**Background**

We build machines that mount 200 mm wafers on film frames, and sell them through dealers. Each machine needs a transfer robot that takes a wafer from a cassette, turns it over where needed and sets it down at a station. The robot works in clean air at atmospheric pressure, around the clock. Dealers' engineers service it on site.

**Goals**

- Carry 0.5 kg (wafer and carrier). Wafers are 0.725 mm thick, in cassettes of 6.35 mm pitch.
- Bring the wafer's centre at least 840 mm from the turn axis, moving straight in and out at 1.4 m/s and 2.8 m/s².
- Serve stations over at least 300° of turn, at 210°/s. While turning, arm and wafer stay within 280 mm of the turn axis.
- Serve wafer heights at least 250 mm apart, at 300 mm/s.
- Turn the wafer over at 300°/s, and hold it level within 0.1° either way up.
- If power fails, neither drop the wafer nor let the robot sink.
- Shed no particles onto wafers, and lead static charge away.
- Let one engineer change the lift drive's wearing parts on site, with the raised mass safely held.

**Constraints**

- 200 robots a year.
- Footprint at most 420 x 400 mm, with panel connectors but without mating plugs; height at most 950 mm when lowered; mass at most 70 kg.
- The machine's table has four M10 studs on 260 x 320 mm.
- A separate cabinet supplies 200 V three-phase and 24 V. The robot's rated power is 750 W.
- The machine provides vacuum at -80 kPa through 4 mm tube, and exhaust through a 25 mm hose.
- No cable or tube may hang outside the arm.
- The robot runs only behind the machine's interlocked doors.

# The design

**Long reach from a small circle**

The wafer's centre lies 326 mm ahead of the wrist axis, so a reach of 840 mm asks for 514 mm of wrist travel. Two equal links that work to 80° from folded would each be 514 / (2 sin 80°) = 261 mm. With a 56 mm end radius, the elbow would sweep 317 mm, outside the 280 mm circle.

Three links solve this. If the middle one is as long as the outer two together, the wrist still moves on a straight line through the turn axis. I take 180, 305 and 125 mm. The wrist travels 610 sin 80° = 601 mm, and the wafer's centre reaches 927 mm. The arm also folds backward. With the wrist 190 mm behind the axis, the widest point is the wrist box's corner at 251 mm.

Motors at the elbows would add mass and cables to the arm. Instead, each link carries a belt round a pulley held still by the body before it. Ratios of 64:32, 32:32 and 36:72 keep the fork's heading fixed, and one motor drives the reach.

**A lift beside the body**

A lift stacked under the body would need 250 mm of travel, about 208 mm of guide blocks, 280 mm of body and 261 mm of arm. That makes 999 mm, over the limit. A fixed column beside the body lets the body sink almost to the base, and the lowered robot stands 861 mm high.

I estimate the lifted mass at 33.5 kg with payload, or 329 N. With the arm out, it tips the carriage with about 88 N·m: 50 from the body's offset of 152 mm, and 38 from the arm. Over blocks 130 mm apart that is 680 N, or 340 N per block, against a rail rating of 17.8 kN.

The 400 W motor gives 1.27 N·m. Through a 10 mm lead that is 1.27 x 2π / 0.010 = 798 N, some 700 N after losses. At 300 mm/s it turns at 1,800 rpm. A spring brake in the motor holds the body through the drive belt, so the body would sink if that belt broke. At rest the belt carries only about 33 N of the 270 N it bears. Yet a break could crush a hand, so a second spring brake must act on the ball screw itself, with a margin over the load's 0.52 N·m. It takes about 37 mm, like the motor's, and only 15 are free above the screw, so the stroke and the hole for the service prop must come down by some 25 mm. In a 60 mm frame like the motor's, it also needs 30 mm behind the screw's axis, where the column's groove leaves 25. Its size, seat, shaft end and cable are still to be worked out.

**Turn and reach on one axis**

Both drives sit on the same vertical axis, with hollow strain wave reducers that let cables through. For the turn, the motor could give 0.64 x 2 x 50 = 64 N·m, but the reducer is rated at 39. Taking 0.9 kg·m² for the folded arm and rotor, that gives 43 rad/s², so full speed comes in under 0.1 s. The motor then runs at 3,500 rpm, within its limit of 5,000.

For the reach, take 5 kg as moving with the fork. At 3.2 m/s² it needs 5 x 3.2 x 0.61 = 10 N·m. The motor could give 32 N·m, but I limit the amplifier to 22. At the first pulley's radius of 50.9 mm that pulls 432 N, and the belt bears 450.

The elbows tilt with at most about 24 N·m. Their crossed roller bearings stand 20.9 kN x 32.15 mm = 672 N·m, so one thin bearing per elbow is enough.

**A fork that fits between wafers**

The gap between wafers is 6.35 - 0.725 = 5.6 mm. At the tines, the fork is 3.1 mm from skin to pad top, which leaves 2.6 mm in all. Blade and skin are silicon carbide, nearly five times as stiff as aluminium. It conducts charge too, and takes its vacuum ducts before firing. But it is brittle, and a knock that would bend aluminium can break it.

The pads' recesses cover 619 mm². At -80 kPa they hold with 50 N, ten times the payload's weight upside down. The centre pad carries 4.9 x 21 / 91 = 1.1 N of a full payload. A round one of 6 mm would hold only 16 mm² x 0.08 N/mm² = 1.3 N, and if it let go, all three would leak, since they share one duct. So it is as large as a tip pad, and holds 206 mm² x 0.08 N/mm² = 16.5 N. With a friction of 0.5, the three hold the payload on edge five times over. A normally open valve with a check valve keeps the vacuum when power fails.

**Turning the wafer over**

The flip axis runs along the fork, about 1 mm from the wafer, so the motor has little weight to lift. A rotary air cylinder would need extra air lines through every joint. A small stepping motor with a backlash-free gearhead and a 30:48 belt needs only a few cores. Two sensors check its count on every flip.

The axis lies 85 mm above link 2, and a wafer on edge reaches down 100 mm. It may therefore turn over only where it is clear of that link, with the wrist at most 220 mm behind the turn axis.

**Cables that bend rather than twist**

Between column and body, four lines on each side form a flat cable that rolls at 75 mm radius or more. It is rated for 50. A spring strip inside each loop shapes it.

One 3.5 mm cable and one 4 mm tube run inside the arm. At the shoulder, both elbows and the wrist they lie in a coil that winds and unwinds. The turn axis does twist them: 166° each way over some 390 mm is 0.43°/mm, which needs a life test. The wrist swings 164° between stops; led straight up its short bore, the lines would take all of that as twist.

**Clean air and charge**

The arm's joints have lip seals. A fan blows filtered air down through the body's floor, and the machine draws air from the lift's casing. Dissipative pads, blade, flip shaft, a bronze wiper and the cable's drain wire lead charge to earth past the greased bearings.

**Processes for 200 a year**

Most structural parts are 6061, milled from plate or solid. Moulds for three different links would still leave both sides to be machined. Deep pockets get 8.5 mm corners, so a stout cutter can reach the floor. Round parts are turned with their seats in one chucking where alignment matters. Covers are laser-cut and bent. The fork's blade and skin are milled before firing and ground after it; the skin is bonded on thick, then ground down to 0.46 mm. Only the rubber pads, 600 a year and all alike, are moulded. Motors, reducers, rails, screw, bearings, belts and seals are bought.

**Assembly and service**

The column is built up first, and the lift belt is fitted in the open. The body's floor carries both drives as one unit and is lowered onto the cheeks. Each link is built on the bench with its far joint, then stacked. Eccentric idlers tension the arm's belts from above, and gauge pins set the zeros of turn and reach.

For a new lift belt, a 10 mm bar through the column props the raised body, and an opening in the front cover admits a hand. The bar bends under at most 329 N x 50 mm / 98 mm³ = 168 MPa, so it must be of quenched and tempered C45, which yields at about 490.

For a new ball screw, the body is propped likewise, the arm reached out forward and the column's cap taken off. A front cover in one piece would be boxed in between carriage and body, and hide the screws of the nut bracket. So it is split at a height of 300 mm, and its upper half, unscrewed from a strap, draws up past the body. With the lower shroud drawn off forward, the bracket's screws are reached through the cheeks. Screw, nut and supports then come out upward with the carriage left on the bar, as the bracket's 44 mm pass through the 47 behind it.

**Check against the brief**

- **Payload:** met by the figures above. Upside down, the centre pad holds 16.5 N against its 1.1 N of a full payload; the grip is to be tested.
- **Cassette pitch:** bare wafers leave 2.6 mm in all on nominal sizes. The sag of column, arm and blade takes part of that, so entry is to be tested.
- **Reach:** met, 927 mm. Speed is met, 610 mm x 2.62 rad/s = 1.6 m/s. Acceleration is sized for 3.2 m/s², to be tested.
- **Turn:** met, 330° in use at 210°/s, within 251 mm if the wrist is drawn back first.
- **Lift:** met, 300 mm at 300 mm/s, and still some 275 mm with the second brake.
- **Turning over:** 300°/s asks 2,400 rpm of the stepping motor, which is fast for its kind; to be tested, once its torque at that speed on 24 V is worked out. If that is too low, its drive needs a higher voltage. Level about the flip axis is estimated at 0.05°, to be tested. Along the fork, the full 0.5 kg bends the blade. In aluminium, a neck of 60 x 4 mm and 64 long would alone bend by 951 N·mm x 64 / (71,000 x 310) = 2.8 mrad, or 0.16°. So the neck is 8 mm thick, which would cut that to 0.3 mrad. The rest of the blade, taken as beams 98 x 3.96, 150 x 2.46 and 69 x 2.46 mm, 44, 48 and 91 long, would add 0.8 + 1.7 + 1.7 = 4.2 mrad, and has little room to grow between wafers. In silicon carbide, all this comes to (0.3 + 4.2) mrad x 71 / 350 = 0.9 mrad, or 0.05°. A window in the blade would make it 1.1 mrad, so there is none. A bare wafer of some 53 g bends the blade by about a tenth as much. The column's lean comes on top: 0.4 mrad from the arm and, with the lift up, 0.4 x 50 / 38 = 0.5 from the body's offset. That makes 0.9 + 0.4 + 0.5 = 1.8 mrad, or just over 0.1°, before links and bearings, so on this sum the 0.1° is missed. Levelling the base takes out only part, as the body's share changes with height. Before release, the lean must be worked out with gussets and rails, and the column thickened as far as needed; then this is to be tested.
- **Power failure:** missed if the lift's belt breaks, until the second brake is designed. With the belt whole, the brake and check valve answer it; leakage is to be tested. Turn, reach and flip have no brakes. They coast, and urethane sleeves soften the turn and reach stops. A coasting arm can still strike a station and lose the wafer, so the cabinet's amplifiers must brake the turn and reach motors through their windings, which isn't settled yet.
- **Particles, static and continuous running:** to be tested.
- **Lift's wearing parts on site:** met for the belt, with the prop, and for the ball screw, with the prop and the split front cover.
- **Footprint:** met, 380 x 364 mm for column and body with their connectors; the arm above has its own circle. Height is met, 861 mm.
- **Mass:** met. The specified figure is 62 kg, by my sum of the pieces; the first robot must be weighed.
- **Power:** the three servomotors are rated at 700 W together, which leaves 50 W for the 24 V circuits. Their rails can give more, 2.8 A x 24 V = 67 W, and the second brake adds to that, so the draw is to be tested. In full, 700 + 67 = 767 W would pass the 750, so the lift's amplifier must be limited to 1,800 rpm, where its motor gives only 1.27 N·m x 188 rad/s = 239 W of its 400.
- **Studs, vacuum and exhaust connections, enclosed arm lines:** met.
- **Doors:** needed, because links and descending body can trap a hand.

Besides the brittle blade, the brake behind its belt and the twisted lines, three weak spots remain. The column leans as the arm goes out: 38 N·m over 450 mm of a section of 640,000 mm⁴ gives 0.4 mrad, some 0.4 mm at the wafer, ignoring gussets and rails. Three belts in series make placing repeatability a matter for measurement. And the wrist's coil closes to an estimated 12 mm bend, tight for a 3.5 mm cable, so it needs a life test.

The second brake isn't in the model that follows yet, and holds up its release, as does the column's lean.

design.py (build123d, millimetres) builds the pieces and their assembly, and ends with product, the parts list, where each made piece names the folder of its shop programs. Its other words: bodies: what moves as one, the first standing still; joins: how the copies of a body hold; joints: a tree, each at 0 in the pose drawn; stops: copies that meet at the end of a range; couples: gears, screws, belts and cables; springs: their two ends; cables: drawn only; order: each copy with the way it comes from, and how far; show: about six seconds of the product at work; stands: false if it is held, hung or bolted down; mounted: what a wall, door or bench holds; part_of: the larger machine; yearly: how many are made in a year; spec: the ratings, loads, sizes and flows of such a product; turn: leaves its place by turning; drives: what moves each axis; tools: tool points with their payload; unit: two parts of one bought reducer or screw. Part 1 of 6:

FILE: design.py
"""Wafer transfer robot: lift column, turn axis, three-link belt arm, flip wrist and vacuum fork."""

import functools
import math
from types import SimpleNamespace as Sizes

from build123d import *

# The turn axis is the z axis. The fork points along +x. Plates have their origin on their underside.

# ---- Threads, fits and sheet ----
PITCH = {2.5: 0.45, 3: 0.5, 4: 0.7, 5: 0.8, 6: 1, 8: 1.25}  # ISO 261 coarse
CLEAR = {2.5: 2.9, 3: 3.4, 4: 4.5, 5: 5.5, 6: 6.6, 8: 9, 10: 11}  # ISO 273 medium
CBORE = {3: (6.2, 3.3), 4: (8, 4.4), 5: (10, 5.4), 6: (11, 6.5), 8: (15, 8.6)}  # for ISO 4762 heads
SINK = 2.24  # ISO 10642 head, times the thread
CLINCH_HOLE = 4.2
PILOT_PLAY = 0.04  # off the spigot's diameter
SEAT_GRIP = 0.01  # on a pressed bearing seat
PIN_GRIP, PIN_PLAY, DOWEL_SEAT = 0.02, 0.02, 3.1  # a dowel's own hole is reamed this much under, one that it locates this much over; a hole that it only clocks
SEAL_GRIP, V_RING_STRETCH = 0.3, 1.5  # on a dust seal's diameters; a V-ring has no case, and holds on its shaft by its stretch
NIP = 0.2  # gap behind a flange that clamps a bearing's ring, wider than the ring's tolerance
EDGE = 0.5  # usual chamfer and lead-in
CORNER = 8.5  # inside corners of deep pockets
SHEET, LID, PLATE = 1.52, 3.04, 4.76  # stock thicknesses

# ---- Base and column ----
BASE_T, BASE_FRONT, HALF_W = 20, 154, 180
HOLD_DOWN, HEX_NUT_H = (260, 320), 8.4  # M10 studs of the host machine, each with a nut and a dome nut that locks it
COL_BACK, COL_FACE, COL_TOP = -184, -152, 594
CAP_T, CAP_FRONT = 6, -90
DECK = COL_TOP + CAP_T  # top of the cap, and of the body at its lowest
CHANNEL_W, CHANNEL_X = 64, -169  # groove for the ball screw
BAY_Y, BAY_Z, BAY_X = (88, 168), (24, 570), -160  # cable bays in the column's back
BAY_MID = sum(BAY_Y) / 2
SOCKET_Z, SOCKET_D, SOCKET_DEPTH, INLET, INLET_D = (80, 130, 180), 20, 7, (112, 230), 12  # connectors
EXHAUST = Sizes(z=130, bore=22, hose=25, holes=44)  # the mounter draws air out of the lift's casing here
RIB_Y, RIB_T, RIB_TOP = 112, 12, 85  # the top leaves the lift's buffers 10 of stroke
EAR_X, EAR_TOP, EAR_SLANT = 136, 145, 15  # the rib's front end, beside the lower shroud
CASING_Y, CASING_X = RIB_Y + RIB_T / 2, -93
GUSSET_Y, GUSSET_T, GUSSET_TOP, GUSSET_R = CASING_Y + 6.3, 12, 213, 8
COVER_Z, COVER_R = 400, 2.5  # cable covers beside the column
FRAME_T, FRAME_Z = 10, 452
FRAME_Y = HALF_W - SHEET - FRAME_T / 2
FLAP = 18  # flanges of the column's covers
SPLIT_Z, STRAP = 300, (150, 24)  # the front cover is split here, and a strap joins its halves
BAND_T, BAND_W, BAND_Y, BAND_TOP = 0.3, 26, 149.5, 546  # 410 MPa in its tightest bend
BAND_PATH = [(-144, BAND_TOP), (-144, 330), (-120, 175), (-76, 137), (-20, 137), (85.5, 219), (85.5, 351)]
BAND_RADII = [200, 75, 75, 70, 200]
LANE, LOOP_CLIP_Z, LOOP_CLIP_POST = 6, 470, 14  # four lines rise side by side in each bay, through a clip
# Along each loop they are one high-flex flat cable, 19 x 5, their jackets fused edge to edge; it is rated for 10 million bends at R50.
# It hangs free behind its band and is clipped only at its ends, so each line bends about its own axis, at 15 diameters or more
FLAT = Sizes(t=5, lines=(4, 5, 5, 5), edge=135.5, clip_z=450, end=8, out=5)
MAIN_EARTH, PANEL_EARTH = (-68, 62), (108, 110)  # for the mounter's fixed earth lead, on the column's back; on each bay's cover
EARTH_Y, EARTH_Z = 97, {"socket": 88, "loop": 100, "panel": 112}  # in the bays each earth lead has its own screw in the column
WINDOW_Z, LOOP_WINDOW = 514, (30, 24, 6)  # the loops leave the bays here
LOW_PORT, LOW_PORT_D = (97, 33), 14  # the lift motor's cables leave the bays here

# ---- Lift
STROKE, OVERRUN = 300, 2
RAIL_Y, RAIL_L, RAIL_Z, RAIL_PITCH, RAIL_H = 58, 520, 320, 60, 30
RAIL_W, BLOCK_W, BLOCK_Z, BLOCK_HOLES = 20, 44, (104, 234), (32, 36)
DATUM_PIN, DATUM_Z, DATUM_OUT = 4, (110, 530), (3.5, 6)  # the front rail and its blocks are pushed against two pins each; how far these stand out
PROP, PROP_D = (40, 325), 10.2  # a 10 mm bar through the column props the raised body while its belt is slack
BUFFER_D, BUFFER_H = 15, 18
CARRIAGE_X, CARRIAGE_T, CARRIAGE_W = COL_FACE + RAIL_H, 20, 168
CARRIAGE_Z = (BASE_T + BUFFER_H + OVERRUN, 274)
CARRIAGE_MID = CARRIAGE_X + CARRIAGE_T / 2
SCREW_X, SCREW_Z, SCREW_L, LEAD = CHANNEL_X + 25, 91, 474, 10
NUT_Z, NUT_SEAT, FLOATING_L = 200, 28.1, 20
STAND = (72, 100, 44)
STAND_WEB, STAND_GAP = 10, 62
CHEEK_T, CHEEK_Z, CHEEK_FRONT = 12, 105, 110
CHEEK_Y = (CARRIAGE_W + CHEEK_T) / 2

# ---- Body ----
BODY_X, BODY_Y, BODY_R = (-83, 169), 166, 20
FLOOR_Z, FLOOR_T, TOP_T = 320, 15, 10
FLOOR_TOP, TOP_Z = FLOOR_Z + FLOOR_T, DECK - TOP_T
SKIRT_X, SKIRT_R, SKIRT_GAP = (-82, 148), 70, 35  # the lower shroud
SKIRT_Y = CHEEK_Y + CHEEK_T / 2 + SKIRT_GAP
UPPER_X, UPPER_Y = (-72, 100), 106  # upper cheeks
GRIP_Y, GRIP_Z, GRIP_SLOT, GRIP_END, GRIP_FLOOR = 131, 550, (84, 32, 5), 8, 3  # carrying handles
ROD_D = 6.35
FLANGE_D, FLANGE_T, FLANGE_PCD, FLANGE_SKIRT = 155, 6, 140, 132
SWITCH_X, SWITCH_Y, SWITCH_CUT, SWITCH_W = 112, 75.5, 36, 40
PANEL_T = 6  # the thickest panel that the switch's adapter takes
DROP, DROP_D, DROP_LINES = (55, 68), 26, (5, 6)  # cable holes in the floor plate, and the lines' places from their middles
BOARD_AT, BOARD_SIZE, BOARD_T, BOARD_LIFT = (135, 0), (58, 104), 1.6, 10
BOARD_PLUGS = {"supply": (6, -45), "signals": (0, 45), "valve": (23, 26), "fan": (23, -20), "switch": (-23, -28), "arm": (-23, 22), "earth": (-23, 2)}
VALVE_AT, VALVE_PORTS, VALVE_H = (135, 85), {"outlet": 4, "vent": 13, "supply": 22}, 24
TEE = Sizes(d=8, stem=12, height=20, branch=12, arm=13)  # plugs into the valve's outlet
# The arm's joints are sealed. The fan blows 6 m3/h down through its filter, and so draws air in at 1 m/s through the body's 1600 mm2 of seams and cable ways
FAN_AT, FAN = (125, -78), Sizes(side=40, t=28, bore=37.4, holes=32, hub=21, filter=25)

# ---- Servomotors, reducers and belts: catalogue sizes
LIFT_SERVO = Sizes(frame=60, body=72, brake=37, encoder=27, pilot=50, pcd=70, m=5, flange=7, shaft=14, out=30)
TURN_SERVO = Sizes(**{**vars(LIFT_SERVO), "body": 53, "brake": 0})
REACH_SERVO = Sizes(frame=40, body=67, brake=0, encoder=25, pilot=30, pcd=46, m=4, flange=6, shaft=8, out=25)
TURN_GEAR = Sizes(od=115, flange=9, pcd=102, m=4, body=90, depth=27.5, face=21, low=33.5, bore=29, shaft=35, out=76, out_pcd=57, out_n=12, end=42, end_pcd=35.5)
REACH_GEAR = Sizes(od=95, flange=8, pcd=84, m=3, body=74, depth=25.5, face=19, low=31.5, bore=21, shaft=26, out=62, out_pcd=46, out_n=8, end=34, end_pcd=27.5)
GEAR_RATIO = 50
# Zero-gap tooth forms: a round groove just as wide as the belt's tooth, which runs into the rim by a tip radius on each side
HTD3 = Sizes(pitch=3, land=0.38, back=0.8, groove=1.8, tip=0.3)
HTD5 = Sizes(pitch=5, land=0.57, back=1.1, groove=3, tip=0.55)
BELT_W, RIM, RIM_T, BELT_PLAY = 9, 2.5, 1.5, 2  # the drive belts' width; a flange's height and thickness; a pulley is this much wider than its belt
FACE = BELT_W + BELT_PLAY
MOTOR_HUB, MOTOR_BELT = 7, 23.5  # a motor pulley's hub; from a 60 mm flange to the belt
LIFT_BELT = Sizes(width=15, out=25.5)  # bears 270 N; holds the body with 32 N, and carries 239 N when the motor stalls
WEB = 8  # of the reducers' pulleys

# ---- Turn cage
CAGE_D, CAGE_T, WALL_T, WALL_W, WALL_Y = 150, 12, 12, 90, 54
CAGE_Z = FLOOR_TOP + TURN_GEAR.face
SEAT_Z, HOUSING_Z, HOUSING_T = 579, 556, 8
HOUSING_D = 100
BRIDGE_Z, BRIDGE_T = 525, 8
STOP_R, DOG_R, TURN_STOP = 68, 65, Sizes(pin=10, length=30, sleeve=20, h=18, dog=12)  # the urethane gives 3.5 under the 6 J of the axis at full speed
ZERO_PIN = 4  # a gauge pin through two holes sets the zero of the turn, and of the reach
CLIP = Sizes(r=3.7, grip=0.3, wall=1.1, width=8, arm=10.5, post=40, at=(30, -22.5))  # nylon P-clips, with a tight seat for each line; the place is that in the cage
COIL = Sizes(r=23, foot=32, z=388, pitch=12, rise=8.5)  # the reach motor's cables take up the turn in a coil; where they rise beside the axis
POST_CLAMP = Sizes(x=(-24, 26), y=(-25, 17), h=20, slit=4.2, bolt=(-17, 8), screws=[(20, 11), (20, -19), (-4, -19)], dowels=[(20, -4), (-17, -19)])
LINER = (23, 27, 42, 35)  # bore, tube, flange, screw circle

# ---- Arm ----
FOLD = 21.2  # the arm stands this far behind its folded position
LINK_WALL, LID_RIM, LID_GAP = 5, 1.5, 0.2
LINK_1 = Sizes(length=180, r0=64, r1=64, z=612, h=63, floor=8, lid=108, pocket=92, under=80, inset=9, screws=(24, 97), collar=121, ledge=48, way=46)
LINK_2 = Sizes(length=305, r0=56.5, r1=56.5, z=685, h=55, floor=5, lid=236, pocket=222, under=200, inset=7, screws=(35, 227), collar=105, ledge=38, way=33)
LINK_3 = Sizes(length=125, r0=52.5, r1=48, z=750, h=33, floor=5, lid=78, pocket=66, under=42, inset=7, screws=(18, 68))
# Idlers: the bearing, the shoulder and the foot of its eccentric, and the screw's thread
WIDE_IDLER, IDLER = Sizes(bearing=(15, 32, 9), shoulder=19, foot=24, m=6), Sizes(bearing=(12, 24, 6), shoulder=14.5, foot=14.5, m=4)
THROW = 2.5  # takes up 1 of belt or more, either way
# Belts: height over the link's underside, teeth of both pulleys, the idler's place, rings, pad and screw, and the belt's length
BELT_1 = Sizes(z=32, form=HTD5, width=25, teeth=(64, 32), roller=WIDE_IDLER, idler=(66, 37.6), rings=3, pad=0, screw=45, stock=610)  # bears 450 N; carries 200 N at 3.2 m/s2, and 432 N at the drive's 22 N m
BELT_2 = Sizes(z=29, form=HTD5, width=15, teeth=(32, 32), roller=WIDE_IDLER, idler=(75, 19.1), rings=2, pad=5, screw=40, stock=775)  # bears 270 N; carries 177 N at the same
BELT_3 = Sizes(z=13, form=HTD3, width=9, teeth=(36, 72), roller=IDLER, idler=(31, 23.5), rings=2, pad=0, screw=20, stock=417)
# Elbows, measured down from the top of the link that carries them
ELBOW_GAP, COLLAR_H, COLLAR_PCD = 10, 8.5, 92
ELBOW_BEARING = Sizes(bore=50, od=80, h=13, pitch=64.3, roller=4.9)  # bears a tilt of 672 N m; elbow 1 carries 24
ELBOW_SEAT, CEILING, BELT_ROOM = 14, 17, 33
INNER_SHOULDER, OUTER_SHOULDER, CLAMP_RING_T, DISC_T = 57, 72, 3.5, 2.28
ELBOW_SEAL = (INNER_SHOULDER, OUTER_SHOULDER, 4)
SPINDLE_D, SPINDLE_BORE, SPINDLE_PCD, SPINDLE_PILOT, DRIVEN_PCD = 80, 29.5, 70, 58, 37
POST_D, POST_BORE, POST_PCD, POST_TRIM = 28, 16, 22, 6  # a post turns this far each way in its bridge's slots, over half a tooth, to set the fork's line and heading
POST_BUSH = (32, 15)  # steadies a post in the spindle
# The shoulder's still post and pulley, and the reach's stops
STEM = Sizes(d=19.8, bore=13, end=18.8, flats=17, flange=37, flange_t=6, pcd=29, dish=64)
REACH_END, REACH_OVERRUN, REACH_STOP = 80, 2, Sizes(r=40, pin=8, sleeve=16, h=8)
# The arm's cable and the vacuum tube are wrapped together, the tube on top: each one's diameter, height over a shelf, distance from a post's wall, and side where they part
ARM_LINES = {"cable": Sizes(d=3.5, z=1.75, inset=9.3, side=-1), "tube": Sizes(d=4, z=5.5, inset=3.3, side=1)}
# A bush holds them in each post, and they take up the joint's swing as a clock spring does, on a shelf over belt and pulley. An elbow's coil opens to R37 and closes to R23.
# Shelves: height, thickness, end and second standoff; the post's bore and its bush's height; the coil's hand, its radius at each quarter turn, and its way out past clip and edge
ELBOW_COIL = (25, 25, 22, 24, 34, 35, 34, 41)
SHELF_1 = Sizes(z=48, t=3, end=60, post=(45, 52), bore=STEM.bore, bush=18, hand=1, coil=(26, 30, 36, 42), heading=35, clip=30, edge=51)
SHELF_2 = Sizes(z=40, t=3, end=106, post=(99, -40), bore=POST_BORE, bush=25.5, hand=-1, coil=ELBOW_COIL, heading=0, clip=99, edge=112)
SHELF_3 = Sizes(z=20, t=1.5, end=48, post=(36, 42), bore=POST_BORE, bush=4, hand=1, coil=ELBOW_COIL, heading=40, clip=8, edge=36)
SHELF_LEDGE, SHELF_GAP, LINE_BUSH_H, COIL_CLIP = 2, 0.4, 8, Sizes(length=7, width=8, h=8.3, lug=2)
COUPLING, ARM_CLIP = Sizes(d=9, length=28, pitch=10, at=(194, 32)), Sizes(length=10, width=22, h=11, lug=3)  # a round plug and a union, which pass every post's liner
# At the wrist they lie as a clock spring too, in a tray of link 3's bottom lid, under the pulley's flange.
# Sizes as for a shelf; the tray's radius, wall and tip; places along the way out, and how far the lines' bends are staggered for each mm of height
WRIST_BORE = 15
TRAY = Sizes(z=-5, t=1.5, bore=WRIST_BORE, hand=1, coil=(27, 28, 28, 28, 36), heading=217, clip=33, r=39, wall=2, tip=9, mouth=19, ramp=(18, 25), foot=46, stagger=0.4)
TRAY_PAD = Sizes(t=2.2, inset=2.4, start=61, shift=1.5, edge=0.3)  # round the tray; it brings the lid's screws out to the driver's nose
# The lines rise from the wrist's coil, so they change places in its grommet
WRIST_LINES = {name: Sizes(**{**vars(ARM_LINES[name]), "inset": ARM_LINES[other].inset}) for name, other in (("cable", "tube"), ("tube", "cable"))}
HUB_PILOT, HUB_SPIGOT, SMALL_BEARING = 36, 4, (20, 32, 7)
CROSS = Sizes(bore=20, od=70, h=12, pitch=41.5, roller=4.8, inner=28, outer=57, z=26, ledge=20.5)  # the wrist's bearing

# ---- Wrist and fork: x from the wrist axis ----
BOX, BOX_R, BOX_Z, BOX_FLOOR = (112, 130, 69), 15, 789, 6
BOX_SCREWS, BOX_ROOM, BOSS_X, BOSS_W = (100, 100), (89, 120), 31, 44
FLIP_Z, FLIP_SEAT, FLIP_SPACER = 36, 33, 6
RETAINER, RETAINER_PCD, FLIP_SEAL = (50, 3), 41, (22, 28, 3)
WRIST_SEAL, WRIST_SKIRT = (CROSS.od, 78, 5), (86, 5.5)  # a skirt under the box covers the wrist's bearing, and holds a seal that runs on it
FLIP_RANGE, FLIP_STOP = (-5, 185), Sizes(r=30, pin=4, groove=5, depth=3.5)  # a pin in the disc runs in a groove behind it
FLIP_PLAY, FLIP_PRELOAD = 0.1, 0.02  # the inner spacer is shorter than the outer one by the bearings' end play and their preload; it is faced to suit each pair
PARALLEL_KEY_B = 3  # width
PARALLEL_KEY_H = 3  # height
PARALLEL_KEY_L = 10  # length over the round ends
PARALLEL_KEY_CHAMFER = 0.2  # chamfer of the long edges
KEY_SEAT, KEY_W, KEY_DEPTH, KEY_Z, KEY_END = 17, PARALLEL_KEY_B, 1.8, 5.5, 18  # the flip pulley's key; its 1.5 N m put 22 MPa on the flank
KEY_TOP = KEY_SEAT / 2 + 1.4
FLIP_NUT = (15, 25, 5)  # DIN 981 lock nut KM2, of pitch 1
DISC_D, DISC_X, DISC_PCD, DISC_PILOT = 70, (57, 63, 68.5), 58, 30
DISC_SPIGOT, DISC_RECESS = 1.5, 1.8  # the recess is the deeper, so that the holder bears on the disc's face alone
HOLDER_END, HOLDER_W, HOLDER_Z = 100, 60, (-10.5, 11)
ROOT_POCKET = Sizes(x=69.5, width=52, r=5, gap=0.3, shoulder=101.5)  # in the holder's underside, for the blade's tongue and the clamp
PORT_X, PORT_Z, PORT_D = 84, 5.5, 2.5  # vacuum way
GEAR_X, GEAR_W, GEAR_SHAFT, BRACKET_T, SENSOR_R = 11, 30, 20, 2.66, 18.5
BRACKET_SLOT, SENSOR_BRACKET_Y = 2, (-56, 25)
WRIST_BOARD_AT, WRIST_BOARD_SIZE = (-18, -42), (44, 26)
WRIST_PLUGS = {"motor": (-15.5, 8), "arm": (-3, 7.5), "earth": (8, 8), "up": (5, -1), "down": (5, -8)}
WRIST_EARTH, WIPER = (1, -22), Sizes(t=0.3, width=8, foot=6, length=37, free=8)  # a leaf under the earth screw presses on the rotary fitting with 0.7 N
FITTING_D = 9.4
NECK_X, WIDE_X, TIP_X, FORK_W, TINE_W = 164, 207, 366, 150, 14
WAFER_X, PAD_X, REST_X, PAD = 326, 347, 256, (34, 10)
BLADE_Z, NECK_TOP, SKIN_T = (-1.5, 0.5, 2), 6, 0.46  # underside, face, top of the root
PAD_SINK, PAD_T, DUCT_W, DUCT_DEPTH = 0.5, 1.1, 3.2, 0.7
DUCT_FORK_X = 150  # the duct parts here, in the neck

UP, DOWN = (Align.CENTER, Align.CENTER, Align.MIN), (Align.CENTER, Align.CENTER, Align.MAX)
WAYS = {"+X": (1, 0, 0), "-X": (-1, 0, 0), "+Y": (0, 1, 0), "-Y": (0, -1, 0), "+Z": (0, 0, 1), "-Z": (0, 0, -1)}


# ---- Patterns and features ----
def ring(pcd, count, start=0, x=0, y=0):
    turns = [math.radians(start + 360 * k / count) for k in range(count)]
    return [(x + pcd / 2 * math.cos(t), y + pcd / 2 * math.sin(t)) for t in turns]


def grid(a, b, x=0, y=0):
    return [(x + i * a / 2, y + j * b / 2) for i in (-1, 1) for j in (-1, 1)]


def pair(points):
    """Points (x, y) on both sides of the middle plane."""
    return [(x, s * y) for s in (-1, 1) for x, y in points]


def across(points):
    """Points (y, z) on both sides of the middle plane."""
    return [(s * y, z) for s in (-1, 1) for y, z in points]


def on(face, level, points, z0=0):
    """Places on a face, their z pointing out of it. Points hold the other two coordinates; z0 is the height of the piece's origin."""
    spots = [{"X": (level, a, b - z0), "Y": (a, level, b - z0), "Z": (a, b, level - z0)}[face[1]] for a, b in points]
    return [Location(Plane(p, x_dir=(0, 1, 0) if face[1] == "X" else (1, 0, 0), z_dir=WAYS[face])) for p in spots]


def drilled(spots, d, depth):
    with Locations(*spots):
        Cylinder(d / 2, depth, align=DOWN, mode=Mode.SUBTRACT)


def tapped(spots, m, depth):
    """A blind thread; the tap drill goes three pitches deeper."""
    drilled(spots, m, depth)
    drilled(spots, round(m - PITCH[m], 1), depth + 3 * PITCH[m])


def counterbored(spots, m, depth, head=None):
    drilled(spots, CLEAR[m], depth)
    drilled(spots, CBORE[m][0], head or CBORE[m][1])


def countersunk(spots, m, depth):
    drilled(spots, CLEAR[m], depth)
    with Locations(*spots):
        Cone(m / 2, SINK * m / 2, (SINK - 1) * m / 2, align=DOWN, mode=Mode.SUBTRACT)


def rounded(x, y, r=0):
    """A rectangle between two x and two y, with round corners."""
    with BuildSketch() as plan:
        Rectangle(abs(x[1] - x[0]), abs(y[1] - y[0]))
        if r:
            fillet(plan.vertices(), r)
    return Pos(sum(x) / 2, sum(y) / 2) * plan.sketch


def arc_slot(radius, start, sweep, width):
    with BuildSketch() as slot:
        with BuildLine():
            middle = CenterArc((0, 0), radius, start, sweep)
        SlotArc(middle, width)
    return slot.sketch


def apart(radius, d1, d2):
    """The angle at which two round things on one circle touch."""
    return 2 * math.degrees(math.asin((d1 + d2) / 4 / radius))


def pinned(pcd):
    """Eight places on a circle: six for screws, two for dowels."""
    return [p for k, p in enumerate(ring(pcd, 8)) if k % 4], ring(pcd, 2)


def upright(z0, y=0):
    """A sketch plane in which (x, z) of the robot hold, for a piece whose origin lies at height z0."""
    return Plane((0, y, -z0), x_dir=(1, 0, 0), z_dir=(0, -1, 0))


def crosswise(x, z0=0):
    """The same for (y, z)."""
    return Plane((x, 0, -z0), x_dir=(0, 1, 0), z_dir=(1, 0, 0))


def contour(profile):
    """The corners (radius, z) of a turned profile, given as (diameter, z) or (diameter, z, chamfer)."""
    corners, points = [Vector(p[0] / 2, p[1]) for p in profile], []
    for k, (p, corner) in enumerate(zip(profile, corners)):
        sides = (corners[k - 1], corners[(k + 1) % len(corners)])
        points += [corner + (s - corner).normalized() * p[2] for s in sides] if len(p) > 2 else [corner]
    return [(p.X, p.Y) for p in points]


def turned(profile):
    """The half section of a turned piece about z."""
    return Face(Wire.make_polygon([(r, 0, z) for r, z in contour(profile)]))


def bush(bore, od, length, edge=0.3):
    return [(bore, 0, edge), (od, 0, edge), (od, length, edge), (bore, length, edge)]


def course(corners, radii):
    """A line with rounded corners, as stations (point, direction): its start, the start, middle and end of each bend, and its end."""
    corners = [Vector(*p) for p in corners]
    ways = [(b - a).normalized() for a, b in zip(corners, corners[1:])]
    stations = [(corners[0], ways[0])]
    for corner, a, b, r in zip(corners[1:], ways, ways[1:], radii):
        half = math.radians(a.get_angle(b)) / 2
        crown = corner + (b - a).normalized() * r * (1 / math.cos(half) - 1)
        stations += [(corner - a * r * math.tan(half), a), (crown, (a + b).normalized()), (corner + b * r * math.tan(half), b)]
    return stations + [(corners[-1], ways[-1])]


def strip(corners, radii, t):
    """The section of a bent sheet, from the corners and radii of its middle line."""
    sides = [[p + Vector(-way.Y, way.X) * h for p, way in course(corners, radii)] for h in (t / 2, -t / 2)]
    edges = [Edge.make_line(sides[0][k], sides[1][k]) for k in (0, -1)]
    for side in sides:
        edges += [Edge.make_line(*side[k:k + 2]) for k in range(0, len(side), 3)]
        edges += [Edge.make_three_point_arc(*side[k:k + 3]) for k in range(1, len(side) - 1, 3)]
    return Face(Wire(edges))


def pitch_radius(teeth, form=HTD3):
    return teeth * form.pitch / (2 * math.pi)


def tip_d(teeth, form=HTD3):
    return 2 * (pitch_radius(teeth, form) - form.land)


def face_w(belt):
    return belt.width + BELT_PLAY


def rim_d(teeth, form=HTD3):
    return round(tip_d(teeth, form) + 2 * RIM)


def centres(teeth, length, form):
    """Distance between two pulleys in a stock belt."""
    r1, r2 = (pitch_radius(n, form) for n in teeth)
    b = (length - math.pi * (r1 + r2)) / 4
    return b + math.sqrt(b * b - (r1 - r2) ** 2 / 2)


def groove_circle(teeth, form):
    """The radius at which the centres of a pulley's grooves and tip radii lie."""
    return tip_d(teeth, form) / 2 - form.tip


def mesh_phase(link, belt):
    """How far a driven pulley's grooves are turned from its screws, so that the belt's straight run meshes at both ends when the arm is folded."""
    r1, r2 = (pitch_radius(n, belt.form) for n in belt.teeth)
    slant = math.asin((r1 - r2) / link.length)
    return -math.degrees((link.length * math.cos(slant) + (r1 - r2) * slant) % belt.form.pitch / r2)


def toothed(teeth, z0, z1, form=HTD3, phase=0):
    """What is cut from a pulley's blank between two heights: all that lies outside its teeth."""
    with BuildSketch() as one:
        Circle(tip_d(teeth, form) / 2)
        with Locations((groove_circle(teeth, form), 0)):
            Circle(form.groove / 2, mode=Mode.SUBTRACT)
        fillet(one.vertices(), form.tip)
    corners = one.vertices().sort_by(Axis.Y)
    crest = Edge.make_three_point_arc(Vector(corners[-1]), ring(tip_d(teeth, form), 1, 180 / teeth)[0], Vector(corners[0]).rotate(Axis.Z, 360 / teeth))
    tooth = [*one.edges().filter_by(lambda edge: edge.radius < form.pitch), crest]
    outline = Wire([edge.rotate(Axis.Z, phase + 360 * k / teeth) for k in range(teeth) for edge in tooth])
    return Pos(0, 0, z0) * Face(Wire.make_circle(rim_d(teeth, form) / 2 + 1), [outline]), z1 - z0


# ---- Where things lie ----
LIFT_TEETH, TURN_TEETH, REACH_TEETH, FLIP_TEETH = (20, 20), (40, 20), (60, 30), (48, 30)
LIFT_C, TURN_C = centres(LIFT_TEETH, 350, HTD5), centres(TURN_TEETH, 320, HTD5)
REACH_C, FLIP_C = centres(REACH_TEETH, 240, HTD3), centres(FLIP_TEETH, 204, HTD3)
LIFT_MOTOR_X = SCREW_X + LIFT_C
LIFT_BELT_Z = BASE_T + STAND[2] - LIFT_BELT.out
TURN_BELT_Z = FLOOR_Z - STAND[2] + MOTOR_BELT
REACH_BELT_Z = SEAT_Z - REACH_GEAR.low - 2
HUB_Z = SEAT_Z + REACH_GEAR.face
PULLEY_H = RIM_T + FACE

AT_1 = Pos(0, 0, LINK_1.z) * Rot(0, 0, -90 - FOLD)
AT_2 = AT_1 * Pos(LINK_1.length, 0, LINK_2.z - LINK_1.z) * Rot(0, 0, 180 + 2 * FOLD)
AT_3 = AT_2 * Pos(LINK_2.length, 0, LINK_3.z - LINK_2.z) * Rot(0, 0, 180 - 2 * FOLD)
AT_WRIST = AT_3 * Pos(LINK_3.length, 0, BOX_Z - LINK_3.z) * Rot(0, 0, 90 + FOLD)
AT_FORK = AT_WRIST * Pos(0, 0, FLIP_Z)
AT_FLIP = AT_FORK * Location(crosswise(0))  # its z runs along the fork
ELBOWS = [AT_1 * Pos(LINK_1.length, 0, LINK_1.h), AT_2 * Pos(LINK_2.length, 0, LINK_2.h)]
STEM_Z = LINK_1.z + BELT_1.z - face_w(BELT_1) / 2 - RIM_T  # top of the shoulder post's flange
POST_CLAMP_Z = BRIDGE_Z - POST_CLAMP.h
TURN_END = round(180 - math.degrees(math.acos((STOP_R ** 2 + DOG_R ** 2 - (TURN_STOP.sleeve + TURN_STOP.dog) ** 2 / 4) / (2 * STOP_R * DOG_R))), 2)

COLUMN_BOLTS = pair([((COL_BACK + COL_FACE) / 2, y) for y in (44, 72)])
RIB_BOLTS_X, RIB_SCREWS_Z, RIB_TOP_X = (-120, -30, 50, 120), (48, 74), (-60, 100)
GUSSET_BOLTS_X, GUSSET_SCREWS_Z = (-135, -104), (62, 150, 195)
RAIL_HOLES = across([(RAIL_Y, RAIL_Z + RAIL_PITCH * k) for k in range(-4, 5)])
FIXED_Z, FLOATING_Z = SCREW_Z - 14.5, SCREW_Z + SCREW_L + 4
FIXED_HOLES, FLOATING_HOLES = grid(46, 13, 0, FIXED_Z), across([(23, FLOATING_Z)])
BRACKET_H = FLOATING_Z - FLOATING_L / 2 - BUFFER_H - OVERRUN - STROKE - NUT_Z  # its buffers meet the screw's upper support
RAIL_PINS = [((RAIL_W + DATUM_PIN) / 2 - RAIL_Y, z) for z in DATUM_Z]
BLOCK_PINS = [((BLOCK_W + DATUM_PIN) / 2 - RAIL_Y, z) for z in BLOCK_Z]
EXHAUST_HOLES = across([(EXHAUST.holes / 2, EXHAUST.z)])
BLOCK_SCREWS = [p for y, z in across([(RAIL_Y, z) for z in BLOCK_Z]) for p in grid(*BLOCK_HOLES, y, z)]
NUT_HOLES = [p for k, p in enumerate(ring(38, 8, 90)) if k % 4 != 2]
BRACKET_HOLES = grid(48, 14, 0, NUT_Z + BRACKET_H / 2)
CHEEK_SCREWS = [(CARRIAGE_MID, z) for z in (140, 170, 198, 234)]
CHEEK_DOWELS = [(CARRIAGE_MID, z) for z in (112, 265)]  # hold the turn axis square to the lift within 0.2 mrad
FLOOR_SCREWS_X, BOTTOM_SCREWS_X, UPPER_SCREWS_X = (-60, 10, 80), (-60, 80), (-62, 10, 90)
SKIRT_SCREWS = [(-76, 222), (64, 240), (-76, 160)]  # all inside the cable loops
RODS = pair([(BODY_X[1] - 5.5, UPPER_Y), (BODY_X[0] + 5, 124)])
SHROUD_SCREWS = [(y, FLOOR_Z + FLOOR_T / 2) for y in (-135, -15, 15, 135)]  # the outer two serve at the back as well
GRIP_SCREWS = across([((GRIP_SLOT[0] + GRIP_END) / 2, TOP_Z - 11)])
CAP_SCREWS = pair([(COL_BACK + 6, 152), (COL_FACE - 5, 171)])
FRAME_SCREWS_X = (COL_FACE + 5, CASING_X - 10.5)
COVER_SCREWS = [(FRAME_SCREWS_X[0], z) for z in (581, 462)]
SIDE_SCREWS_Z = [(RIB_TOP + COL_TOP) / 2 + k * 215 for k in (-1, 0, 1)]
SIDE_SCREWS_Y = CASING_Y - 12
FRONT_TOP, FRONT_FOOT = pair([(CASING_X - 12, 30)]), pair([(CASING_X + 10, 55)])
STRAP_HOLES = across([(60, SPLIT_Z - 6), (60, SPLIT_Z + 6)])  # by turns in the lower and the upper half
BAY_SCREWS = [(y, z) for y in (-45.5, 45.5) for z in (60, 300, 555)]
BAND_HOLES, LOOP_CLIP_Y = (-6.5, 6.5), BAND_Y - 1.5 * LANE - CLIP.arm
BAND_SCREW_Z, ANCHOR_SCREW_Z = BAND_TOP - 8, FLOOR_TOP + 9
ANCHOR, ANCHOR_X, ANCHOR_Y = (22, 40, 27), BAND_PATH[-1][0] - BAND_T / 2, BAND_Y + BAND_HOLES[0]
ANCHOR_BOLTS, ANCHOR_CLIP_Z, CLIP_SPACER = pair([(-17, 6.5)]), FLOOR_TOP + 21.5, 2
FLAT_X = COL_FACE + CLIP.r, ANCHOR_X + CLIP_SPACER + CLIP.r
FLAT_PATH = [(FLAT_X[0], FLAT.clip_z + FLAT.end), (FLAT_X[0], 330), (-124, 173), (-78, 132), (-18, 132), (FLAT_X[1], 216), (FLAT_X[1], ANCHOR_CLIP_Z + FLAT.end)]
FLAT_RADII, FLAT_W = [r + FLAT.out for r in BAND_RADII], sum(FLAT.lines)
STAND_HOLES = grid(44, 82)
BUFFERS, TOP_BUFFERS = pair([(CARRIAGE_MID, RAIL_Y)]), pair([(-6, 22)])  # on the base, and on the nut bracket
BOARD_HOLES = grid(BOARD_SIZE[0] - 10, BOARD_SIZE[1] - 10)
BOARD_POSTS = [(BOARD_AT[0] + x, BOARD_AT[1] + y) for x, y in BOARD_HOLES]
VALVE_HOLES, EARTH_STUD, DRAIN_STUD = [(-18, -13), (18, 13)], (125, -125), (92, -18)
FRAME_EARTHS = [*((-EARTH_Y, z) for z in EARTH_Z.values()), (EARTH_Y, EARTH_Z["panel"])]
FAN_HOLES = grid(FAN.holes, FAN.holes)
WALL_SCREWS_X, BRIDGE_SCREWS_X = (-30, 30), (-25, 25)
WALL_DOWELS, TURN_ZERO = pair([(0, WALL_Y)]), [(0, -STOP_R)]
BRACKET_FEET, SENSOR_FEET = [(BOSS_X + 4.5, FLIP_C + y) for y in (-8, 8)], [(GEAR_X + 12.5, y) for y in (-40, -50)]
WRIST_BOARD_HOLES = [(-17.5, -8.5), (17.5, 8.5)]
WRIST_BOARD_POSTS = [(WRIST_BOARD_AT[0] + x, WRIST_BOARD_AT[1] + y) for x, y in WRIST_BOARD_HOLES]
DISC_HOLES = [p for k, p in enumerate(ring(DISC_PCD, 6)) if k % 3]
CLAMP_SCREWS, FORK_DOWELS = grid(17, 38, PORT_X), [(PORT_X, -20), (PORT_X, 17)]  # the dowels let the blade on one way up only
PAD_Y = (FORK_W - TINE_W) / 2
SPINDLE_SCREWS, DOWEL, COLLAR_SCREWS = ring(SPINDLE_PCD, 5), ring(SPINDLE_PCD, 1, 180), ring(COLLAR_PCD, 8, 22.5)  # five leave the belt's runs clear
(DRIVEN_SCREWS, DRIVEN_DOWELS), (STEM_SCREWS, STEM_DOWELS) = pinned(DRIVEN_PCD), pinned(STEM.pcd)
HUB_DOWEL, HUB_ACCESS = ring(54, 1, 22.5), ring(REACH_GEAR.out_pcd, REACH_GEAR.out_n, 22.5)
REACH_DOG, REACH_ZERO = [(0, REACH_STOP.r)], [(0, -REACH_STOP.r)]  # on the still pulley; folded, link 1 points along -y
REACH_STOPS = pair(ring(2 * REACH_STOP.r, 1, 180 - REACH_END - REACH_OVERRUN - apart(REACH_STOP.r, REACH_STOP.sleeve, REACH_STOP.pin)))
FLIP_PIN = [(-FLIP_STOP.r, 0)]
REACH_BOLTS = ring(REACH_SERVO.pcd, 4, 45, REACH_C)


# ---- Base and column ----
def make_base_plate():
    with BuildPart() as plate:
        extrude(rounded((COL_BACK, BASE_FRONT), (-HALF_W, HALF_W), 4), BASE_T)
        drilled(on("+Z", BASE_T, grid(*HOLD_DOWN)), CLEAR[10], BASE_T)
        counterbored(on("-Z", 0, COLUMN_BOLTS), 8, BASE_T)
        counterbored(on("-Z", 0, pair([(x, RIB_Y) for x in RIB_BOLTS_X] + [(x, GUSSET_Y) for x in GUSSET_BOLTS_X])), 6, BASE_T)
        tapped(on("+Z", BASE_T, [(LIFT_MOTOR_X + x, y) for x, y in STAND_HOLES]), 6, 13)
        tapped(on("+Z", BASE_T, BUFFERS), 4, 8)
        tapped(on("+Z", BASE_T, FRONT_FOOT), 3, 8)
    return plate.part


def make_column():
    height = COL_TOP - BASE_T
    with BuildPart() as column:
        extrude(rounded((COL_BACK, COL_FACE), (-HALF_W, HALF_W)), height)
        chamfer(column.edges().filter_by(Axis.Z).group_by(Axis.X)[0], 2)
        extrude(rounded((CHANNEL_X, COL_FACE), (-CHANNEL_W / 2, CHANNEL_W / 2)), height, mode=Mode.SUBTRACT)
        with BuildSketch(crosswise(COL_BACK, BASE_T)):  # cable bays
            for s in (-1, 1):
                add(rounded([s * y for y in BAY_Y], BAY_Z, CORNER))
        extrude(amount=BAY_X - COL_BACK, mode=Mode.SUBTRACT)
        with BuildSketch(crosswise(COL_BACK + 12, BASE_T)):  # ways out for the cable loops
            with Locations(*across([(BAND_Y, WINDOW_Z)])):
                RectangleRounded(*LOOP_WINDOW)
        extrude(amount=COL_FACE - COL_BACK, mode=Mode.SUBTRACT)
        floor = COL_FACE - BAY_X
        drilled(on("+X", COL_FACE, across([LOW_PORT]), BASE_T), LOW_PORT_D, floor)
        drilled(on("+X", COL_FACE, across([(RIB_Y, z) for z in RIB_SCREWS_Z] + [(GUSSET_Y, z) for z in GUSSET_SCREWS_Z]), BASE_T), CLEAR[6], floor)
        drilled(on("+X", COL_FACE, across([(SIDE_SCREWS_Y, z) for z in SIDE_SCREWS_Z]), BASE_T), CLEAR[3], floor)
        drilled(on("+X", COL_FACE, across([(BAND_Y + y, BAND_SCREW_Z) for y in BAND_HOLES] + [(LOOP_CLIP_Y, z) for z in (LOOP_CLIP_Z, FLAT.clip_z)]), BASE_T), 3, floor)
        drilled(on("+X", COL_FACE, FRAME_EARTHS, BASE_T), 4, floor)
        tapped(on("-X", COL_BACK, [MAIN_EARTH], BASE_T), 6, 13)
        tapped(on("+X", COL_FACE, RAIL_HOLES, BASE_T), 5, 13)
        drilled(on("+X", COL_FACE, RAIL_PINS, BASE_T), DATUM_PIN - PIN_GRIP, 12 - DATUM_OUT[0])
        drilled(on("+X", COL_FACE, [PROP], BASE_T), PROP_D, COL_FACE - COL_BACK)
        drilled(on("+X", CHANNEL_X, [(0, EXHAUST.z)], BASE_T), EXHAUST.bore, CHANNEL_X - COL_BACK)
        tapped(on("-X", COL_BACK, EXHAUST_HOLES, BASE_T), 4, 10)
        drilled(on("+X", CHANNEL_X, FIXED_HOLES + FLOATING_HOLES, BASE_T), 6, CHANNEL_X - COL_BACK)
        tapped(on("-X", COL_BACK, across([(BAY_MID + y, z) for y, z in BAY_SCREWS]), BASE_T), 3, 8)
        tapped(on("-Z", 0, COLUMN_BOLTS), 8, 21)
        tapped(on("+Z", height, CAP_SCREWS), 3, 9)
    return column.part


def make_column_cap():
    with BuildPart() as cap:
        extrude(rounded((COL_BACK - 1, CAP_FRONT), (-HALF_W - 1, HALF_W + 1), 5), CAP_T)
        chamfer(cap.edges().group_by(Axis.Z)[-1], 1)
        counterbored(on("+Z", CAP_T, CAP_SCREWS + FRONT_TOP + pair([(x, FRAME_Y) for x in FRAME_SCREWS_X])), 3, CAP_T)
    return cap.part


def make_base_rib():
    with BuildPart() as rib:
        with BuildSketch(upright(BASE_T, RIB_T / 2)) as outline:
            add(rounded((COL_FACE, BASE_FRONT), (BASE_T, RIB_TOP)))
            add(rounded((EAR_X, BASE_FRONT), (BASE_T, EAR_TOP)))
            chamfer(outline.vertices().sort_by_distance((BASE_FRONT, EAR_TOP))[0], EAR_SLANT)
            fillet(outline.vertices().sort_by_distance((EAR_X, RIB_TOP))[0], CORNER)
        extrude(amount=RIB_T)
        tapped(on("-Z", 0, [(x, 0) for x in RIB_BOLTS_X]), 6, 14)
        tapped(on("-X", COL_FACE, [(0, z) for z in RIB_SCREWS_Z], BASE_T), 6, 14)
        tapped(on("+Z", RIB_TOP, [(x, 0) for x in RIB_TOP_X], BASE_T), 3, 8)
    return rib.part


def make_rear_gusset():
    """Braces the column's foot, beside the casing."""
    with BuildPart() as gusset:
        with BuildSketch() as plan:
            add(rounded((COL_FACE, CAP_FRONT), (-GUSSET_T / 2, GUSSET_T / 2)))
            fillet(plan.vertices().sort_by_distance((CAP_FRONT, GUSSET_T))[0], GUSSET_R)
        extrude(amount=GUSSET_TOP - BASE_T)
        tapped(on("-Z", 0, [(x, 0) for x in GUSSET_BOLTS_X]), 6, 14)
        tapped(on("-X", COL_FACE, [(0, z) for z in GUSSET_SCREWS_Z], BASE_T), 6, 14)
    return gusset.part


def make_front_gusset():
    with BuildPart() as gusset:
        add(mirror(make_rear_gusset(), Plane.XZ, mode=Mode.PRIVATE))
    return gusset.part


def make_cover_frame():
    # Hangs under the cap and carries a cable cover
    with BuildPart() as frame:
        with BuildSketch(upright(FRAME_Z, FRAME_T / 2)) as outline:
            add(rounded((COL_FACE, CASING_X - 5), (COL_TOP - 18, COL_TOP)))
            add(rounded((COL_FACE, COL_FACE + FRAME_T), (FRAME_Z, COL_TOP)))
            fillet(outline.vertices().sort_by_distance((COL_FACE + FRAME_T, COL_TOP - 18))[0], CORNER)
        extrude(amount=FRAME_T)
        drilled(on("+Y", FRAME_T / 2, COVER_SCREWS, FRAME_Z), 3, FRAME_T)
        tapped(on("+Z", COL_TOP, [(x, 0) for x in FRAME_SCREWS_X], FRAME_Z), 3, 6.5)
    return frame.part


# Bent covers: the corners and radii of the sheet's middle line
HALF, TIGHT = SHEET / 2, 1.5 * SHEET
CABLE_COVER = [(COL_FACE + 0.3, -HALF_W + HALF), (CASING_X - HALF, -HALF_W + HALF), (CASING_X - HALF, -CASING_Y - 1)], [COVER_R + HALF]
SIDE_COVER = [(COL_FACE + HALF, -FLAP), (COL_FACE + HALF, -HALF), (CASING_X - HALF, -HALF), (CASING_X - HALF, -FLAP)], [TIGHT] * 2
LOWER_FRONT_COVER = [(CASING_X + FLAP, BASE_T + HALF), (CASING_X - HALF, BASE_T + HALF), (CASING_X - HALF, SPLIT_Z)], [TIGHT]
UPPER_FRONT_COVER = [(CASING_X - HALF, SPLIT_Z + 0.3), (CASING_X - HALF, COL_TOP - HALF), (CASING_X - FLAP, COL_TOP - HALF)], [TIGHT]
BASE_COVER = [(CASING_X + 1, RIB_TOP + HALF), (BASE_FRONT - HALF, RIB_TOP + HALF), (BASE_FRONT - HALF, BASE_T + 0.5)], [TIGHT]
BODY_SHROUD = [(BODY_X[0] + HALF, -0.3), (BODY_X[0] + HALF, HALF - BODY_Y), (BODY_X[1] - HALF, HALF - BODY_Y), (BODY_X[1] - HALF, -0.3)], [BODY_R - HALF] * 2
REAR_BODY_SHROUD = [(x, -y) for x, y in BODY_SHROUD[0]], BODY_SHROUD[1]
LOWER_SHROUD = [(x, y * (SKIRT_Y + HALF)) for x, y in ((SKIRT_X[0], -1), (SKIRT_X[1] - HALF, -1), (SKIRT_X[1] - HALF, 1), (SKIRT_X[0], 1))], [SKIRT_R - HALF] * 2
MOTOR_BRACKET, SENSOR_BRACKET = (([(GEAR_X + BRACKET_T / 2, FLIP_Z + 19), (GEAR_X + BRACKET_T / 2, BOX_FLOOR + BRACKET_T / 2), (toe, BOX_FLOOR + BRACKET_T / 2)], [1.5 * BRACKET_T])
                                 for toe in (BOSS_X + 9, BOSS_X - 1))
REAR_CABLE_COVER = [(x, -y) for x, y in CABLE_COVER[0]], CABLE_COVER[1]


def make_front_cable_cover():
    with BuildPart() as cover:
        extrude(strip(*CABLE_COVER, SHEET), COL_TOP - COVER_Z - 0.3, dir=(0, 0, 1))
        drilled(on("-Y", -HALF_W, COVER_SCREWS, COVER_Z), CLEAR[3], SHEET)
    return cover.part


def make_rear_cable_cover():
    with BuildPart() as cover:
        add(mirror(make_front_cable_cover(), Plane.XZ, mode=Mode.PRIVATE))
    return cover.part

def make_side_cover():
    """A channel that closes the lift's casing on one side; its origin lies at mid height."""
    middle = (RIB_TOP + COL_TOP) / 2
    with BuildPart() as cover:
        extrude(strip(*SIDE_COVER, SHEET), (COL_TOP - RIB_TOP) / 2 - 0.3, both=True)
        drilled(on("-X", COL_FACE, [(SIDE_SCREWS_Y - CASING_Y, z) for z in SIDE_SCREWS_Z], middle), CLINCH_HOLE, SHEET)
    return cover.part


def make_lower_front_cover():
    # Hides rails and screw between the two cheeks, with the upper one
    with BuildPart() as cover:
        extrude(upright(BASE_T) * strip(*LOWER_FRONT_COVER, SHEET), CARRIAGE_W / 2 - 2, both=True)
        with BuildSketch(crosswise(CASING_X - 2 * FLAP, BASE_T)):
            add(rounded((-45, 45), (0, RIB_TOP - 5), 3))  # for the belt, and a hand to change it
        extrude(amount=4 * FLAP, mode=Mode.SUBTRACT)
        drilled(on("-Z", 0, FRONT_FOOT), CLEAR[3], SHEET)
        drilled(on("+X", CASING_X, STRAP_HOLES[::2], BASE_T), CLEAR[3], SHEET)
    return cover.part


def make_upper_front_cover():
    """Draws up past the raised body, to free the ball screw."""
    with BuildPart() as cover:
        extrude(upright(SPLIT_Z) * strip(*UPPER_FRONT_COVER, SHEET), CARRIAGE_W / 2 - 2, both=True)
        drilled(on("+X", CASING_X, STRAP_HOLES[1::2], SPLIT_Z), CLEAR[3], SHEET)
        drilled(on("+Z", COL_TOP, FRONT_TOP, SPLIT_Z), CLINCH_HOLE, SHEET)
    return cover.part


def make_cover_strap():
    """Joins the front cover's halves from behind."""
    with BuildPart() as strap:
        with BuildSketch(crosswise(0, SPLIT_Z)):
            add(rounded((-STRAP[0] / 2, STRAP[0] / 2), (SPLIT_Z - STRAP[1] / 2, SPLIT_Z + STRAP[1] / 2), 2))
        extrude(amount=SHEET)
        drilled(on("+X", SHEET, STRAP_HOLES, SPLIT_Z), CLINCH_HOLE, SHEET)
    return strap.part


def motor_way():
    """The opening that lets the lift motor, its stand and its cables through."""
    return rounded((LIFT_MOTOR_X - 41, LIFT_MOTOR_X + 41), (-64, 64), 6)


def make_base_cover():
    with BuildPart() as cover:
        extrude(upright(BASE_T) * strip(*BASE_COVER, SHEET), CASING_Y, both=True)
        with BuildSketch():
            add(motor_way())
            for s in (-1, 1):  # for the ribs' ears
                add(rounded((EAR_X - CORNER - 0.5, 2 * BASE_FRONT), (s * (RIB_Y - RIB_T / 2 - 0.4), s * HALF_W), 1))
        extrude(amount=RIB_TOP, mode=Mode.SUBTRACT)
        drilled(on("-Z", RIB_TOP, pair([(x, RIB_Y) for x in RIB_TOP_X]), BASE_T), CLEAR[3], SHEET)
    return cover.part


def make_bay_cover():
    # Carries the connectors and an earth stud; x points away from the robot's middle
    with BuildPart() as cover:
        with BuildSketch():
            add(rounded((-49.5, 49.5), (BASE_T + 1, BAY_Z[1] + 6), 3))
            with Locations(*BAY_SCREWS):
                Circle(CLEAR[3] / 2, mode=Mode.SUBTRACT)
            for spots, d in (([(BAND_Y, z) for z in SOCKET_Z], SOCKET_D + 0.3), ([INLET], INLET_D + 0.3), ([PANEL_EARTH], CLEAR[4])):
                with Locations(*[(y - BAY_MID, z) for y, z in spots]):
                    Circle(d / 2, mode=Mode.SUBTRACT)
        extrude(amount=SHEET)
    return cover.part


def make_cable_band():
    """Rolls along with the lift inside a flat cable's loop, and keeps it from bending tighter; the two are not joined."""
    with BuildPart() as band:
        extrude(upright(0) * strip(BAND_PATH, BAND_RADII, BAND_T), BAND_W / 2, both=True)
        drilled(on("+X", BAND_PATH[0][0] + 1, [(y, BAND_SCREW_Z) for y in BAND_HOLES]), CLEAR[3], 2)
        drilled(on("+X", BAND_PATH[-1][0] + 1, [(y, ANCHOR_SCREW_Z) for y in BAND_HOLES]), CLEAR[3], 2)
    return band.part


def make_band_spacer():
    thickness = BAND_PATH[0][0] - BAND_T / 2 - COL_FACE
    with BuildPart() as spacer:
        extrude(rounded((-BAND_W / 2, BAND_W / 2), (-8, 8), 2), thickness)
        drilled(on("+Z", thickness, [(y, 0) for y in BAND_HOLES]), CLEAR[3], thickness)
    return spacer.part


def make_band_anchor():
    """Takes the band's end and the clip over it, on either side of the body."""
    side = ANCHOR_Y - LOOP_CLIP_Y
    with BuildPart() as anchor:
        extrude(rounded((-ANCHOR[0], 0), (-ANCHOR[1] / 2, ANCHOR[1] / 2), 1), ANCHOR[2])
        drilled(on("+Z", ANCHOR[2], ANCHOR_BOLTS), CLEAR[4], ANCHOR[2])
        tapped(on("+X", 0, [(0, ANCHOR_SCREW_Z)] + across([(side, ANCHOR_SCREW_Z), (side, ANCHOR_CLIP_Z)]), FLOOR_TOP), 3, 8)
    return anchor.part


# ---- Lift
def make_motor_stand():
    """Bridges a 60 mm servomotor over its belt; slots tighten the belt."""
    length, width, height = STAND
    with BuildPart() as stand:
        extrude(rounded((-length / 2, length / 2), (-width / 2, width / 2), 3), height)
        Box(length, STAND_GAP, height - STAND_WEB, align=UP, mode=Mode.SUBTRACT)
        with BuildSketch():
            with Locations(*STAND_HOLES):
                SlotOverall(9, CLEAR[6])
            Circle(LIFT_SERVO.pilot / 2)
        extrude(amount=height, mode=Mode.SUBTRACT)
        chamfer(stand.edges().group_by(Axis.Z)[-1].filter_by(GeomType.CIRCLE).sort_by(SortBy.RADIUS)[-1], EDGE)
        drilled(on("-Z", 0, STAND_HOLES), 9.5, height - STAND_WEB)
        drilled(on("+Z", height, ring(LIFT_SERVO.pcd, 4, 45)), 5, STAND_WEB)
    return stand.part


def make_carriage_plate():
    z0, z1 = CARRIAGE_Z
    with BuildPart() as plate:
        with BuildSketch(crosswise(0, z0)):
            add(rounded((-CARRIAGE_W / 2, CARRIAGE_W / 2), CARRIAGE_Z))
            add(rounded((-26, 26), (0, 58), CORNER), mode=Mode.SUBTRACT)  # over the belt
            add(rounded((-26, 26), (80, 185), CORNER), mode=Mode.SUBTRACT)
        extrude(amount=CARRIAGE_T)
        counterbored(on("+X", CARRIAGE_T, BLOCK_SCREWS, z0), 5, CARRIAGE_T)
        counterbored(on("+X", CARRIAGE_T, BRACKET_HOLES, z0), 6, CARRIAGE_T)
        for face, s in (("-Y", -1), ("+Y", 1)):
            tapped(on(face, s * CARRIAGE_W / 2, [(x - CARRIAGE_X, z) for x, z in CHEEK_SCREWS], z0), 6, 15)
            drilled(on(face, s * CARRIAGE_W / 2, [(x - CARRIAGE_X, z) for x, z in CHEEK_DOWELS], z0), 6 - PIN_GRIP, 12)
        drilled(on("-X", 0, BLOCK_PINS, z0), DATUM_PIN - PIN_GRIP, 12 - DATUM_OUT[1])
    return plate.part


def make_nut_bracket():
    half = CARRIAGE_X - SCREW_X
    with BuildPart() as bracket:
        extrude(rounded((-half, half), (-30, 30), 1), BRACKET_H)
        Hole(NUT_SEAT / 2)
        chamfer(bracket.edges().group_by(Axis.Z)[0].filter_by(GeomType.CIRCLE).sort_by(SortBy.RADIUS)[-1], EDGE)
        tapped(on("-Z", 0, NUT_HOLES), 5, 12)
        tapped(on("+X", half, BRACKET_HOLES, NUT_Z), 6, 13)
        tapped(on("+Z", BRACKET_H, TOP_BUFFERS), 4, 8)
    return bracket.part
